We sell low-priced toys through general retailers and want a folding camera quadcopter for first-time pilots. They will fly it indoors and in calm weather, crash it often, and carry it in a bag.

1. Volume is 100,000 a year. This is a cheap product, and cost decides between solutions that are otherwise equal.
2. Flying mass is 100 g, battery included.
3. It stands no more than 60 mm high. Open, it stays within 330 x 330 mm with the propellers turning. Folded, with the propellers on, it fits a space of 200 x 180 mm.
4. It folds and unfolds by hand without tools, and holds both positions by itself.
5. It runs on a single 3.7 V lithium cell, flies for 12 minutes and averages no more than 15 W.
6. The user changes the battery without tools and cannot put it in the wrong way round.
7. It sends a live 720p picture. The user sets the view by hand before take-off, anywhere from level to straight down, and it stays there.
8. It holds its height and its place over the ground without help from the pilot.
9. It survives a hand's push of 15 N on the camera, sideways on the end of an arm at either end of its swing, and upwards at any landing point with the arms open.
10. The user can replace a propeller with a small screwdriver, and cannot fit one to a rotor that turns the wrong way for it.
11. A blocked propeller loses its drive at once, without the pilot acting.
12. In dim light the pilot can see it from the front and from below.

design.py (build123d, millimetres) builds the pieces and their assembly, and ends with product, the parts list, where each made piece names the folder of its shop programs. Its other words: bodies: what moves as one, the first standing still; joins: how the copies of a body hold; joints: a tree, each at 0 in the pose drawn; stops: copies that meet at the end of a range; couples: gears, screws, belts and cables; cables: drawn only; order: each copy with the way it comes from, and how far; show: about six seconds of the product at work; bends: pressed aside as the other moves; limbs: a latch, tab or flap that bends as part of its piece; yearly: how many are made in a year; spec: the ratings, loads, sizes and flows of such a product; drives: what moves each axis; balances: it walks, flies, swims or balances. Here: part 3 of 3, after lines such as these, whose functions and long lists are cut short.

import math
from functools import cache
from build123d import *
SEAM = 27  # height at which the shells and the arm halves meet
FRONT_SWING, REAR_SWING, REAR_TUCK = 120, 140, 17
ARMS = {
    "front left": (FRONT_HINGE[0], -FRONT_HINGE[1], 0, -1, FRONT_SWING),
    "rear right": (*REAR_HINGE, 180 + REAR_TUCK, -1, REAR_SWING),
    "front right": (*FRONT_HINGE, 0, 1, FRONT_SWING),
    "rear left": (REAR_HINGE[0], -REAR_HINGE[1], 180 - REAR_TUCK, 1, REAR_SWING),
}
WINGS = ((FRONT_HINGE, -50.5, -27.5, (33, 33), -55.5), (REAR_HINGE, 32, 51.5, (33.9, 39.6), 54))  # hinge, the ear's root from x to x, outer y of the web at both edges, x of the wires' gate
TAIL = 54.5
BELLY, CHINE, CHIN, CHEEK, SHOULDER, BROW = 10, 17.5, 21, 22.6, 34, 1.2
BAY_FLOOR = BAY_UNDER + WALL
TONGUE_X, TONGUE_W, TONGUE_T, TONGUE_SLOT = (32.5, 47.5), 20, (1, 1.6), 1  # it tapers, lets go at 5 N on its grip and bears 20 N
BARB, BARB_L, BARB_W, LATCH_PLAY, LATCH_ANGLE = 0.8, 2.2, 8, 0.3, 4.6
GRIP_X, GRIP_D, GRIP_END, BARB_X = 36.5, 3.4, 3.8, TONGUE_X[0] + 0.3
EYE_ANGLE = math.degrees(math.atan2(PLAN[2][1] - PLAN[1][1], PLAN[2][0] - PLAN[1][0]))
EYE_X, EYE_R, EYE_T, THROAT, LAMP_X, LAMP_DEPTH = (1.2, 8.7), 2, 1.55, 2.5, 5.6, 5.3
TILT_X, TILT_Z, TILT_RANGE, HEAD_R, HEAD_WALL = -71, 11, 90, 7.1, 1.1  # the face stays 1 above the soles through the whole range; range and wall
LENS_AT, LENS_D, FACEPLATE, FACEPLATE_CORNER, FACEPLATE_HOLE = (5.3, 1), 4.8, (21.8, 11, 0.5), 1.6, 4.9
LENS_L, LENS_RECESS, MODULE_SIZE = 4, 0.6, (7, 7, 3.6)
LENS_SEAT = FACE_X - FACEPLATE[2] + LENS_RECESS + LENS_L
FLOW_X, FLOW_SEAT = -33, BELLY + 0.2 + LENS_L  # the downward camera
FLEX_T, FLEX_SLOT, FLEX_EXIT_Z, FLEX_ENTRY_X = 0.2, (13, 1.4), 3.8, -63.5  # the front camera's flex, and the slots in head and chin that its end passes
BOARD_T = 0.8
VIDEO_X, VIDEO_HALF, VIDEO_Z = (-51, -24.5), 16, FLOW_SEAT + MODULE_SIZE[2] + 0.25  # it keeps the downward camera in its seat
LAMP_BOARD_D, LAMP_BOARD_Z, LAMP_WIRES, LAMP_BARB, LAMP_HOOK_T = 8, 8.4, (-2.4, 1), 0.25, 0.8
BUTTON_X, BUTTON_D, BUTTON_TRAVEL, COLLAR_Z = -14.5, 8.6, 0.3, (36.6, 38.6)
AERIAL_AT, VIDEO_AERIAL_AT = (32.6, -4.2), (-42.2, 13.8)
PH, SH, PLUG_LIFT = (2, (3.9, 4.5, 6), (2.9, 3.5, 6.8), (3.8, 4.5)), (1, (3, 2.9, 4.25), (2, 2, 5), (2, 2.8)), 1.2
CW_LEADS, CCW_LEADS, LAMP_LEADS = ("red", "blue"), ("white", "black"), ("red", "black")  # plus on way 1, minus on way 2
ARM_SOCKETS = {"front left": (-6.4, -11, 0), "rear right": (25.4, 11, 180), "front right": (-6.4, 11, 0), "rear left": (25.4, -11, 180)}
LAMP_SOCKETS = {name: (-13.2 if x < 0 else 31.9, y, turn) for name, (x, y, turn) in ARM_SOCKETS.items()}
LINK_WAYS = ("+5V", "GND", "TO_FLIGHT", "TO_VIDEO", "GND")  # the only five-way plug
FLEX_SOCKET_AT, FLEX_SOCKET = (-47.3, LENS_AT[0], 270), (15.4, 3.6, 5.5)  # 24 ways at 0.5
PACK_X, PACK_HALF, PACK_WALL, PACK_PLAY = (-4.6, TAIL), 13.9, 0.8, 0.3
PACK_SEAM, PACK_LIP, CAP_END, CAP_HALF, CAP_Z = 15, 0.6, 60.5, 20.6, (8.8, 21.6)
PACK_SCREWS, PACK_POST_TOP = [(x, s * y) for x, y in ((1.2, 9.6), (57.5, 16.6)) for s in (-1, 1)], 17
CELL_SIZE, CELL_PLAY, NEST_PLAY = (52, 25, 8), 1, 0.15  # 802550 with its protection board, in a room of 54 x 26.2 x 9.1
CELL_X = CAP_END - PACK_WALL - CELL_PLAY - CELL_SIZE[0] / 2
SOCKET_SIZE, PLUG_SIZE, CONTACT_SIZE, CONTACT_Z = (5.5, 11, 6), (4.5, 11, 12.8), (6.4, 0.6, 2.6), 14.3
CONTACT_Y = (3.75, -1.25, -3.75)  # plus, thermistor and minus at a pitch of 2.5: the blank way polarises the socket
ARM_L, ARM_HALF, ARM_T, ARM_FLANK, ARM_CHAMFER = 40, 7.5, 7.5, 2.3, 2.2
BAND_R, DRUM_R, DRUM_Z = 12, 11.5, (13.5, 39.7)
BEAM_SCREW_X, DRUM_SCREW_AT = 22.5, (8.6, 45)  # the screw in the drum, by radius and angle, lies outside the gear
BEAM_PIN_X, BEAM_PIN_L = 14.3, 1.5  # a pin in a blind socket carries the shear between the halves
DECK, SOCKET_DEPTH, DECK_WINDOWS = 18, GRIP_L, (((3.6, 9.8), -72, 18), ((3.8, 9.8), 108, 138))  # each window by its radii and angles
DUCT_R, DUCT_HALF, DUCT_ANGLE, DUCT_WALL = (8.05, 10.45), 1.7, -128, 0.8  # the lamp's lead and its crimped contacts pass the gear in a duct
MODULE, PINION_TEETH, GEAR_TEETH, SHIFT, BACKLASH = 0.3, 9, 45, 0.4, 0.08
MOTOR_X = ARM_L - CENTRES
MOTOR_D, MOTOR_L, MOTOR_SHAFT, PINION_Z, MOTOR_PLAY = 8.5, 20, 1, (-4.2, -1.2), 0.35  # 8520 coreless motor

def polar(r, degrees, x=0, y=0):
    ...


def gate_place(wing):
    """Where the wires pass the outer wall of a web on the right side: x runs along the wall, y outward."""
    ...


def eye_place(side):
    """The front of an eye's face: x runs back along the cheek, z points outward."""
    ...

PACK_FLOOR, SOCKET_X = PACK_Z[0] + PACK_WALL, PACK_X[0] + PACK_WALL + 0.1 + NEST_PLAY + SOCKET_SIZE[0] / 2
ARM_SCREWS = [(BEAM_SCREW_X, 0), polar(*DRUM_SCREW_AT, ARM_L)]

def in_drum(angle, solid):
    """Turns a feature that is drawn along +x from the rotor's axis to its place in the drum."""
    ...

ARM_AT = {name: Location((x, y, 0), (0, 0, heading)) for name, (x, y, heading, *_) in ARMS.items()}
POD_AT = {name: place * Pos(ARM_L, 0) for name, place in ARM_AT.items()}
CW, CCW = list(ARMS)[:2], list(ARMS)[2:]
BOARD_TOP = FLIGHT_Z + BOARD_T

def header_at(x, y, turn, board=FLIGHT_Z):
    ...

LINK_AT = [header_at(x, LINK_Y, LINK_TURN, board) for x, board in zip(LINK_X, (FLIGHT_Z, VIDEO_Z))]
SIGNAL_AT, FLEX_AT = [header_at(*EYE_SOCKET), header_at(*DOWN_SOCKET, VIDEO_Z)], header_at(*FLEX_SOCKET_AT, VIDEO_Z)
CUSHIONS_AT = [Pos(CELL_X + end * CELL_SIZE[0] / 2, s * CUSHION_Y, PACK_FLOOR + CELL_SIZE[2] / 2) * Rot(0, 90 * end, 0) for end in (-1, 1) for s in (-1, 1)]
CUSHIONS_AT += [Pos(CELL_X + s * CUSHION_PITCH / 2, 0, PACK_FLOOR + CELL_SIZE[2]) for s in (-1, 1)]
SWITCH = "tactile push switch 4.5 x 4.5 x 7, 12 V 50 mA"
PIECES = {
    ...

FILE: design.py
    "Bush": {"bought": "oil-filled sintered bronze bush 1.5 x 3 x 2 with flange 4 x 0.5", "material": "sintered bronze", "finish": "bronze", "grams": 0.085},
    "Front camera": {"bought": "720p CMOS camera module 7 x 7 with lens and JPEG encoder, parallel port on a 24-way flex, 2.8 V 0.15 W", "material": "plastic", "finish": "black plastic", "grams": 0.5},
    "Down camera": {"bought": "720p CMOS camera module 7 x 7 with lens, USB lead, 3.3 V 0.3 W", "material": "plastic", "finish": "black plastic", "grams": 0.5},
    "Cell": {"bought": "lithium polymer cell 802550, 3.7 V 1000 mAh 20C, with protection board and thermistor", "material": "aluminium", "finish": "aluminium", "grams": 18},
    "Battery socket": {"bought": "polarised three-pole blade socket, 2.5 mm pitch, 10 A", "material": "PA6", "finish": "black plastic", "grams": 0.5},
    "Battery plug": {"bought": "polarised three-pole blade plug for boards, 2.5 mm pitch, 10 A", "material": "PA6", "finish": "black plastic", "grams": 0.6},
    "Switch body": {"bought": SWITCH, "material": "PA6", "finish": "steel", "grams": 0.08},
    "Switch plunger": {"bought": SWITCH, "material": "PA6", "finish": "black plastic", "grams": 0.02},
    **{name: {"bought": kind, "material": "PA6", "finish": "white plastic", "grams": grams} for name, kind, grams in (
        ("Arm socket", "JST PH header B2B-PH-K, 2 A", 0.1), ("Arm plug", "JST PH plug PHR-2, 2 A", 0.06),
        ("Lamp socket", "JST SH header BM02B-SRSS, 1 A", 0.04), ("Lamp plug", "JST SH plug SHR-02V, 1 A", 0.015),
        ("Signal socket", "JST SH header BM04B-SRSS, 1 A", 0.06), ("Signal plug", "JST SH plug SHR-04V, 1 A", 0.03),
        ("Link socket", "JST SH header BM05B-SRSS, 1 A", 0.07), ("Link plug", "JST SH plug SHR-05V, 1 A", 0.035),
        ("Flex socket", "upright flex socket Molex 502231-2400, 24 ways at 0.5 mm, 0.5 A", 0.3))},
}


def numbers(piece, k, count):
    """The k-th set of copies of a piece that comes count to a set."""
    return [f"{piece}-{k * count + i + 1}" for i in range(count)]


def put(copies, way=None, travel=30):
    step = {"put": [copies] if isinstance(copies, str) else copies}
    return {**step, "from": list(way), "travel": travel} if way else step


def lead(d, colour, stops, first, last):
    """A wire through (body, point) stops that leaves and arrives in the given directions."""
    points = [Vector(p) for _, p in stops]
    ways = [Vector(first), *(((b - a).normalized() + (c - b).normalized()).normalized() for a, b, c in zip(points, points[1:], points[2:])), Vector(last)]
    return {"d": d, "finish": f"{colour} plastic", "through": [[body, [round(v, 2) for v in p], [round(v, 3) for v in way]] for (body, _), p, way in zip(stops, points, ways)]}


GATE_WAY = (((-1, 2.8), (0, 0), (1, -3)), ((1.3, 3), (0, 0), (-1.1, -3)))  # front and rear: about the fork
HARNESS_WAY = (((-45, 19.5), (-28, 15.5), (-19, 13.5)), ((45.5, 20.5), (40.5, 14), (36, 11.2)))


def plug_way(place, series, ways, k):
    """Where the wire of a plug's way k, counted from 0, leaves it."""
    pitch, _, (*_, height), _ = series
    return (place * Pos(pitch * (k - (ways - 1) / 2), 0, PLUG_LIFT + height)).position


def arm_leads(name):
    """Two motor wires (AWG 24) and two lamp wires: beside the motor, through the beam, up round the journal, under the ear's roof and through the web's fork to their plugs."""
    x, y, heading, sense, _ = ARMS[name]
    side, ahead, gate = math.copysign(1, y), -math.copysign(1, x), gate_place(WINGS[x > 0])
    colours = CW_LEADS if name in CW else CCW_LEADS
    leads = []
    for motor, k, r, lift in ((True, 0, 6.2, 0), (True, 1, 5.35, 0), (False, 0, 4.7, -0.15), (False, 1, 4.7, 0.4)):
        lane, bend = 0.5 - k, 2.8 if motor else 2
        pole = k if motor or name in CW else 1 - k  # the lamp board has no hand: in a mirrored arm its plus wire lies in the other lane
        if motor:
            u, turn = MOTOR_X + 0.6 + lane, SEAM + 3.6 - lane
            start = [(u, *polar(bend, a, bend - 0.3, DECK + MOTOR_L)) for a in range(180, -1, -45)]
            start += [(u - bend * (1 - cos), 5.3 + lane * sin * 0.8, turn - bend * sin) for cos, sin in (polar(1, a) for a in (0, 45, 90))]
            along = [(BEAM_SCREW_X, r - 0.4, SEAM + 1.1), (BEAM_PIN_X - 2, r - 0.3, SEAM + 1.55), (4, r - 0.2, SEAM + 1.55)]
        else:
            u, v, _ = in_drum(DUCT_ANGLE, Pos(sum(DUCT_R) / 2, lane * 0.6)).position
            start = [(ARM_L + LAMP_WIRES[0], 2 * lane * LAMP_WIRES[1], LAMP_BOARD_Z + BOARD_T), (ARM_L - 3 + lane * 0.6, 1.2 + lane * 1.6, 11), (u + 1, -v - 1.6, 11.9), (u, -v, DRUM_Z[0] + 0.6),
                     (u, -v, DECK), (u, -v, SEAM - 3.6), (u - 1, -v - 0.5, SEAM - 1.2 + lane * 0.6), (MOTOR_X - 2, 5.2, SEAM - 0.9 + lane * 0.6), (MOTOR_X - 6, 3.9, SEAM + 0.2 + lane * 0.6)]
            along = [(BEAM_SCREW_X, 3.6, SEAM + 1.2 + lift), (BEAM_PIN_X - 2, 3.9, SEAM + 1.55 + lift), (4, r - 0.4, SEAM + 1.55 + lift)]
        ramp = [(*polar(r, a), SEAM + z + lift) for a, z in ((90, 1.55), (120, 1.55), (150, 1.85), (180, 3.05), (210, 4.3), (235, 4.45))]
        stops = [(f"{name} arm", (ARM_AT[name] * Pos(u, sense * v, z)).position) for u, v, z in start + along + ramp]
        roof, across = SEAM + (4.25 if motor else 5.05), -ahead * lane * (0.95 if motor else 0.6)
        way = [(gate * Pos(across + u, v, roof)).position for u, v in GATE_WAY[x > 0]]
        pin = plug_way(header_at(*(ARM_SOCKETS if motor else LAMP_SOCKETS)[name]), PH if motor else SH, 2, pole)
        way += [(u, v + across * ahead, roof - 0.2) for u, v in HARNESS_WAY[x > 0][:None if motor else -1]]
        out = ahead * (0.7 + k * (1 if motor else 0.6))
        way += [(pin.X - ahead * back, abs(pin.Y) + out * share, pin.Z + up) for back, share, up in ((2.3 * bend, 1.2, 0.7 * bend), (bend, 0.7, bend), (0.3 * bend, 0.2, 0.7 * bend), (0, 0, 0))]
        stops += [("body", (u, side * v, z)) for u, v, z in way]
        leads.append(lead(0.9 if motor else 0.5, (colours if motor else LAMP_LEADS)[pole], stops, ABOVE, BELOW))
    return leads


def eye_leads(side):
    leads = []
    for lane, colour in ((-1, "red"), (1, "black")):
        leg, back = [(eye_place(side) * Pos(LAMP_X, side * lane * 1.25, -LAMP_DEPTH - depth)).position for depth in (4, 6)]
        x, y, z = plug_way(SIGNAL_AT[0], SH, 4, 1.5 + side + lane / 2)
        stops = [leg, (leg.X + 2.5, leg.Y - side * 2, leg.Z + 2.5), (-56, side * 3 + lane / 2, 34.5), (-40, y + 1.5, 34.5), (x - 2.5, y, z + 2.5), (x, y, z)]
        leads.append(lead(0.5, colour, [("body", p) for p in stops], (back - leg).normalized(), BELOW))
    return leads


def camera_leads():
    x, y, z = (FLEX_AT * Pos(0, 0, FLEX_SOCKET[2])).position
    inside = [(LENS_SEAT + MODULE_SIZE[2], LENS_AT[1]), (2.5, FLEX_EXIT_Z - 1), (HEAD_R - 1.2, FLEX_EXIT_Z)]
    loop = [(FLEX_ENTRY_X, CHINE), (FLEX_ENTRY_X, CHIN), (FLEX_ENTRY_X + 1.5, z + 4), ((FLEX_ENTRY_X + x) / 2, z + 7.5), (x - 1, z + 4), (x, z)]  # its slack pays out as the head tilts
    flex = [*(("camera", (TILT_X + u, y, TILT_Z + v)) for u, v in inside), *(("body", (u, y, v)) for u, v in loop)]
    x, y, z = plug_way(SIGNAL_AT[1], SH, 4, 1.5)
    low, r = FLOW_SEAT + MODULE_SIZE[2] / 2, 3.4
    down = [(FLOW_X, -MODULE_SIZE[1] / 2, low), (FLOW_X, -MODULE_SIZE[1], low), *((x + 1, *polar(r, a, y - r, low + r)) for a in (270, 225, 180)), *((x, *polar(r, a, y - r, z)) for a in range(180, -1, -45))]
    cores = []
    for k, colour in enumerate(("red", "black", "yellow", "white", "black")):
        (x0, y0, z0), (x1, _, z1) = (plug_way(place, SH, len(LINK_WAYS), k) for place in LINK_AT)
        arc = [polar((x0 - x1) / 2, a, (x0 + x1) / 2, z0) for a in range(0, 181, 45)]
        cores.append(lead(0.6, colour, [("body", (u, y0, v)) for u, v in (*arc, (x1, z1))], ABOVE, BELOW))
    return [lead(FLEX_T, "orange", flex, AFT, BELOW), lead(1, "black", [("body", p) for p in down], (0, -1, 0), BELOW), *cores]


ABOVE, BELOW, AFT, AHEAD = (0, 0, 1), (0, 0, -1), (1, 0, 0), (-1, 0, 0)
HEAD_PARTS = ["Head front-1", "Head rear-1", "Head screw-1", "Head screw-2", "Faceplate-1", "Front camera-1", "Friction ring-1", "Friction ring-2"]
CUSHIONS, PACK_SCREW_COPIES = numbers("Cell cushion", 0, len(CUSHIONS_AT)), numbers("Pack screw", 0, len(PACK_SCREWS))
PACK_PARTS = ["Battery tray-1", "Battery lid-1", "Cell-1", "Battery socket-1", *CUSHIONS, *PACK_SCREW_COPIES]
bodies = {"body": ["Lower shell-1"], "camera": HEAD_PARTS, "button": ["Power button-1", "Switch plunger-1"], "battery": PACK_PARTS}
joins = [
    ["Down camera-1", "Lower shell-1", "press"], ["Barometer spacer-1", "Flight board-1", "glue"], ["Barometer foam-1", "Barometer spacer-1", "glue"],
    ["Switch body-1", "Flight board-1", "solder"], ["Battery plug-1", "Flight board-1", "solder"],
    ["Power button-1", "Switch plunger-1", "press"], ["Flex socket-1", "Video board-1", "solder"],
    *([cushion, "Cell-1", "glue"] for cushion in CUSHIONS),
    ["Faceplate-1", "Head front-1", "glue"], ["Front camera-1", "Head front-1", "glue"],
    *([f"Eye lamp-{k}", f"Eye-{k}", "glue"] for k in (1, 2)),
    *([f"Friction ring-{k}", "Head front-1", "snap"] for k in (1, 2)),
    *([f"{kind} socket-{k}", f"{board} board-1", "solder"] for kind in ("Signal", "Link") for k, board in ((1, "Flight"), (2, "Video"))),
    *([f"{kind} plug-{k}", f"{kind} socket-{k}", "press"] for kind in ("Signal", "Link") for k in (1, 2)),  # the plugs have friction locks and come out by hand
]
joints = [
    {"name": "camera tilt", "type": "hinge", "on": "body", "moves": "camera", "at": [TILT_X, 0, TILT_Z], "axis": [0, -1, 0], "range": [0, TILT_RANGE],
     "holds_by": ["Friction ring-1", "Upper yoke-1"]},
    {"name": "power", "type": "slide", "on": "body", "moves": "button", "at": [BUTTON_X, 0, COLLAR_Z[1]], "axis": [0, 0, -1], "range": [0, BUTTON_TRAVEL],
     "holds_by": ["Switch plunger-1", "Switch body-1"]},
    {"name": "battery", "type": "slide", "on": "body", "moves": "battery", "at": [TAIL, 0, PACK_SEAM], "axis": [1, 0, 0], "range": [0, TAIL - PACK_X[0]], "comes_out": True,
     "holds_by": ["Battery tray-1", "Lower shell-1"], "after": {"latch": LATCH_ANGLE}},
]
limbs = [{"name": "latch", "of": "Lower shell-1", "box": [[TONGUE_X[0] - 0.3, -TONGUE_W / 2 - 0.3, GRIP_END - 0.3], [TONGUE_X[1], TONGUE_W / 2 + 0.3, BAY_FLOOR + BARB + 0.3]],
          "at": [TONGUE_X[1], 0, BAY_FLOOR - TONGUE_T[1] / 2], "axis": [0, -1, 0], "range": [0, LATCH_ANGLE]}]
stops = [
    {"joint": "camera tilt", "at": 0, "between": ["Head rear-1", "Lower yoke-1"]}, {"joint": "camera tilt", "at": TILT_RANGE, "between": ["Head rear-1", "Lower shell-1"]},
    *({"joint": "power", "at": at, "between": ["Switch plunger-1", "Switch body-1"]} for at in (0, BUTTON_TRAVEL)),
    {"joint": "battery", "at": 0, "between": ["Battery tray-1", "Lower shell-1"]},
]
# The propellers overlap when folded, so the hand turns a neighbour's blade aside; the front arms open first, and the rotors run only when all are open.
OPEN = {f"{name} fold": swing for name, (*_, swing) in ARMS.items()}
BLADES_ASIDE = {"front left rotor": -40, "front right rotor": -60}
FOLD_AFTER = {
    "front left": {"rear left rotor": -4}, "front right": {"front right rotor": -10},
    **{f"rear {side}": {f"front {side} fold": FRONT_SWING, f"front {side} rotor": BLADES_ASIDE[f"front {side} rotor"]} for side in ("left", "right")},
}
couples, drives, bends, arm_steps = [], [], [], []
for k, (name, (x, y, heading, sense, swing)) in enumerate(ARMS.items()):
    hand = f"{'CW' if name in CW else 'CCW'}-{k % 2 + 1}"
    lower, upper, propeller, seat = f"Lower arm {hand}", f"Upper arm {hand}", f"Propeller {hand}", f"{'Propeller' if name in CW else 'Square'} seat-{k % 2 + 1}"
    clip, can, pinion, gear, shaft, cone, tip, lamp, cap, top_screw = (f"{piece}-{k + 1}" for piece in (
        "Detent clip", "Motor can", "Motor rotor", "Main gear", "Rotor shaft", "Foot cone", "Foot tip", "Lamp board", "Hub cap", "Propeller screw"))
    bushes, arm_screws, cone_screws = numbers("Bush", k, 2), numbers("Arm screw", k, len(ARM_SCREWS)), numbers("Cone screw", k, 2)
    bodies |= {f"{name} arm": [lower, upper, clip, can, cone, tip, lamp, *bushes, *arm_screws, *cone_screws],
               f"{name} propeller": [shaft, gear, seat, propeller, top_screw, cap], f"{name} pinion": [pinion]}
    joins += [[a, b, "press"] for a, b in ((can, lower), (bushes[0], lower), (bushes[1], upper), (gear, shaft), (seat, shaft))]
    joins += [[cap, propeller, "press"], [tip, cone, "snap"], [lamp, cone, "snap"]]
    for kind in ("Arm", "Lamp"):
        joins += [[f"{kind} plug-{k + 1}", f"{kind} socket-{k + 1}", "press"], [f"{kind} socket-{k + 1}", "Flight board-1", "solder"]]
    joints += [
        {"name": f"{name} fold", "type": "hinge", "on": "body", "moves": f"{name} arm", "at": [x, y, SEAM], "axis": [0, 0, sense], "range": [0, swing],
         "holds_by": [clip, "Lower shell-1"], "after": FOLD_AFTER[name]},
        {"name": f"{name} rotor", "type": "hinge", "on": f"{name} arm", "moves": f"{name} propeller", "at": list((POD_AT[name] * Pos(0, 0, SEAM)).position), "axis": [0, 0, sense], "after": OPEN},
        {"name": f"{name} motor", "type": "hinge", "on": f"{name} arm", "moves": f"{name} pinion", "at": list((ARM_AT[name] * Pos(MOTOR_X, 0, SEAM)).position), "axis": [0, 0, sense]},
    ]
    stops += [{"joint": f"{name} fold", "at": at, "between": [lower, "Lower shell-1"]} for at in (0, swing)]
    couples.append({"follows": f"{name} motor", "drive": f"{name} rotor", "ratio": -GEAR_TEETH / PINION_TEETH, "between": [pinion, gear]})
    # 0.8 mN m an ampere and 0.55 ohm, through 5 to 1 at 90 %: 1.7 A and 6,500 rpm at full throttle. The peak is a strike at full throttle, which is cut off within 20 ms
    drives.append({"joint": f"{name} rotor", "by": [can, pinion], "rated": 0.006, "peak": 0.018, "speed": 39000})
    bends.append([clip, "Lower shell-1"])
    # Motor and lamp board come with their leads and crimped contacts. The lamp's leads go up the duct, and all four pass the upper half's bore before the arm is closed.
    # The plugs' housings pass neither duct nor bore: they are clicked onto the contacts of the finished arm.
    arm_steps += [
        {"group": f"{name} shaft", "steps": [put(gear), put(shaft, ABOVE, 6)]},
        {"group": f"{name} foot", "steps": [put(cone), put(tip, BELOW, 6), put(lamp, ABOVE, 10)]},
        {"group": f"{name} arm", "steps": [
            put(lower), put(bushes[0], BELOW, 6), put([can, pinion], ABOVE, 20), put(clip, ABOVE, 8), put(upper, ABOVE, 20), put(bushes[1], ABOVE, 5), put(arm_screws, BELOW, 20),
            put(f"@{name} shaft", BELOW, 42), put(seat, ABOVE, 10), put(f"@{name} foot", BELOW, 10), put(cone_screws, BELOW, 15)]},
    ]

order = [
    *arm_steps,
    {"group": "head", "steps": [put("Head front-1"), put("Front camera-1", AFT, 15), put("Faceplate-1", AHEAD, 5), put("Head rear-1", AFT, 10), put(["Head screw-1", "Head screw-2"], AFT, 12),
                                put("Friction ring-1", (0, -1, 0), 5), put("Friction ring-2", (0, 1, 0), 5)]},
    {"group": "camera", "steps": [put("Lower yoke-1"), put("@head", ABOVE, 15), put("Upper yoke-1", ABOVE, 15), put(numbers("Yoke screw", 0, 2), BELOW, 12)]},
    {"group": "flight board", "steps": [put("Flight board-1"), put("Battery plug-1", BELOW, 5), put(["Switch body-1", "Switch plunger-1"], ABOVE, 5),
                                        put([*numbers("Arm socket", 0, 4), *numbers("Lamp socket", 0, 4), "Signal socket-1", "Link socket-1", "Barometer spacer-1"], ABOVE, 5),
                                        put("Barometer foam-1", ABOVE, 5)]},
    {"group": "video board", "steps": [put("Video board-1"), put(["Signal socket-2", "Link socket-2", "Flex socket-1"], ABOVE, 5)]},
    *({"group": f"eye {k}", "steps": [put(f"Eye-{k}"), put(f"Eye lamp-{k}", polar(-1, side * (EYE_ANGLE + 90)) + (0,), 8)]} for k, side in ((1, -1), (2, 1))),
    {"group": "cell", "steps": [put("Cell-1"), put(CUSHIONS[:2], AHEAD, 5), put(CUSHIONS[2:4], AFT, 5), put(CUSHIONS[4:], ABOVE, 5)]},
    {"group": "battery", "steps": [put("Battery tray-1"), put("@cell", ABOVE, 10), put("Battery socket-1", ABOVE, 10), put("Battery lid-1", ABOVE, 10), put(PACK_SCREW_COPIES, ABOVE, 10)]},
    put("Lower shell-1"), put("@camera", BELOW, 15), put(numbers("Mount screw", 0, 2), ABOVE, 15), put("Down camera-1", ABOVE, 20),
    put("@video board", ABOVE, 15), put("@flight board", ABOVE, 20), put(numbers("Board screw", 0, 6), ABOVE, 15),
    put("Nose band-1", ABOVE, 10), put("@eye 1", ABOVE, 10), put("@eye 2", ABOVE, 10),
    *(put(f"@{name} arm", ABOVE, 35) for name in ARMS),
    put([*numbers("Arm plug", 0, 4), *numbers("Lamp plug", 0, 4), *numbers("Signal plug", 0, 2), *numbers("Link plug", 0, 2)], ABOVE, 10),
    put("Power button-1", ABOVE, 10), put("Upper shell-1", ABOVE, 30), put([*numbers("Shell screw", 0, 4), *numbers("Hinge screw", 0, 4)], BELOW, 25),
    *(put(f"Propeller {hand}-{k}", ABOVE, 10) for hand in ("CW", "CCW") for k in (1, 2)),
    put(numbers("Propeller screw", 0, 4), ABOVE, 10), put(numbers("Hub cap", 0, 4), ABOVE, 5),
    put("@battery", AFT, 70),
]

# Rails: VBAT, 3.7 V and 7.5 A at most, from the cell through its protection board, the pack's socket and the blade plug to the flight board's planes;
#   3.0 V and 40 mA from the flight board's regulator for controller, motion sensor, barometer and radio;
#   5 V and 450 mA at most from its boost converter, which holds that down to 2.5 V of VBAT; from it 3.3 V and 520 mA on the video board, and 2.8 V and 1.2 V for the front camera.
# Each motor (1.7 A): VBAT on way 1 of its arm plug (red or white), and on way 2 (blue or black) a low-side CSD17313Q2 with a diode and a 20 milliohm shunt. The controller reads each shunt:
#   it ramps the throttle so that no motor draws over 2 A, the rating of its plug, and cuts all four within 20 ms when a blocked rotor passes that (5.2 A at the worst).
# Each foot lamp (10 mA): VBAT and the lamp transistor, through its lamp plug. The eye lamps share a signal plug. The link brings the 5 V and a serial line
#   to the video board. The front camera's flex goes to the parallel port of that board's controller, the downward camera's lead to its USB port: both run at once.
# The power switch wakes the controller, which holds the motors' gates low when it is off. The pack's third blade brings the cell's thermistor to controller or charger.
# There is no brake, encoder, fan or stop button. The pack is charged out of the craft, by a USB charging lead in its socket
cables = [
    *(wire for name in ARMS for wire in arm_leads(name)), *eye_leads(-1), *eye_leads(1), *camera_leads(),
    *(lead(d, colour, [("battery", (x, y, CONTACT_Z)) for x in (CELL_X - CELL_SIZE[0] / 2, SOCKET_X + SOCKET_SIZE[0] / 2)], AHEAD, AHEAD)
      for y, d, colour in zip(CONTACT_Y, (1.5, 0.6, 1.5), ("red", "white", "black"))),
    # the two wire aerials, whose ends lie free
    lead(0.7, "grey", [("body", (AERIAL_AT[0] - back, AERIAL_AT[1], BOARD_TOP + up)) for back, up in ((0, 0), (0.5, 6), (5, 10), (23, 10.5))], ABOVE, AHEAD),
    lead(0.7, "grey", [("body", (VIDEO_AERIAL_AT[0], VIDEO_AERIAL_AT[1] - across, VIDEO_Z + BOARD_T + up)) for across, up in ((0, 0), (0.5, 6), (5, 10), (23, 10.5))], ABOVE, (0, -1, 0)),
]

product = {
    "name": "Folding camera quadcopter",
    "yearly": 100000,
    "pieces": PIECES,
    "bodies": bodies,
    "joins": joins,
    "joints": joints,
    "stops": stops,
    "couples": couples,
    "drives": drives,
    "limbs": limbs,
    "bends": bends,
    "balances": True,
    "cables": cables,
    "order": order,
    "show": [
        {"move": {**{joint: swing for joint, swing in OPEN.items() if "front" in joint}, **BLADES_ASIDE}, "seconds": 1},
        {"move": {joint: swing for joint, swing in OPEN.items() if "rear" in joint}, "seconds": 1},
        {"move": {"power": BUTTON_TRAVEL}, "seconds": 0.2},
        {"move": {"power": 0}, "light": True, "seconds": 0.2},
        {"move": {"camera tilt": 60}, "seconds": 0.8},
        {"move": {f"{name} rotor": 2160 for name in ARMS}, "seconds": 3, "steady": True},
    ],
    "spec": {"grams": 100, "volts": 3.7, "watts": 15, "run_hours": 0.2, "size": [None, None, 60],
             "loads": [{"joint": "camera tilt", "newton_metres": 0.17}, *({"joint": fold, "newton_metres": 0.6} for fold in OPEN), {"on": "Foot tip-1", "newtons": 15, "way": ABOVE}]},
}
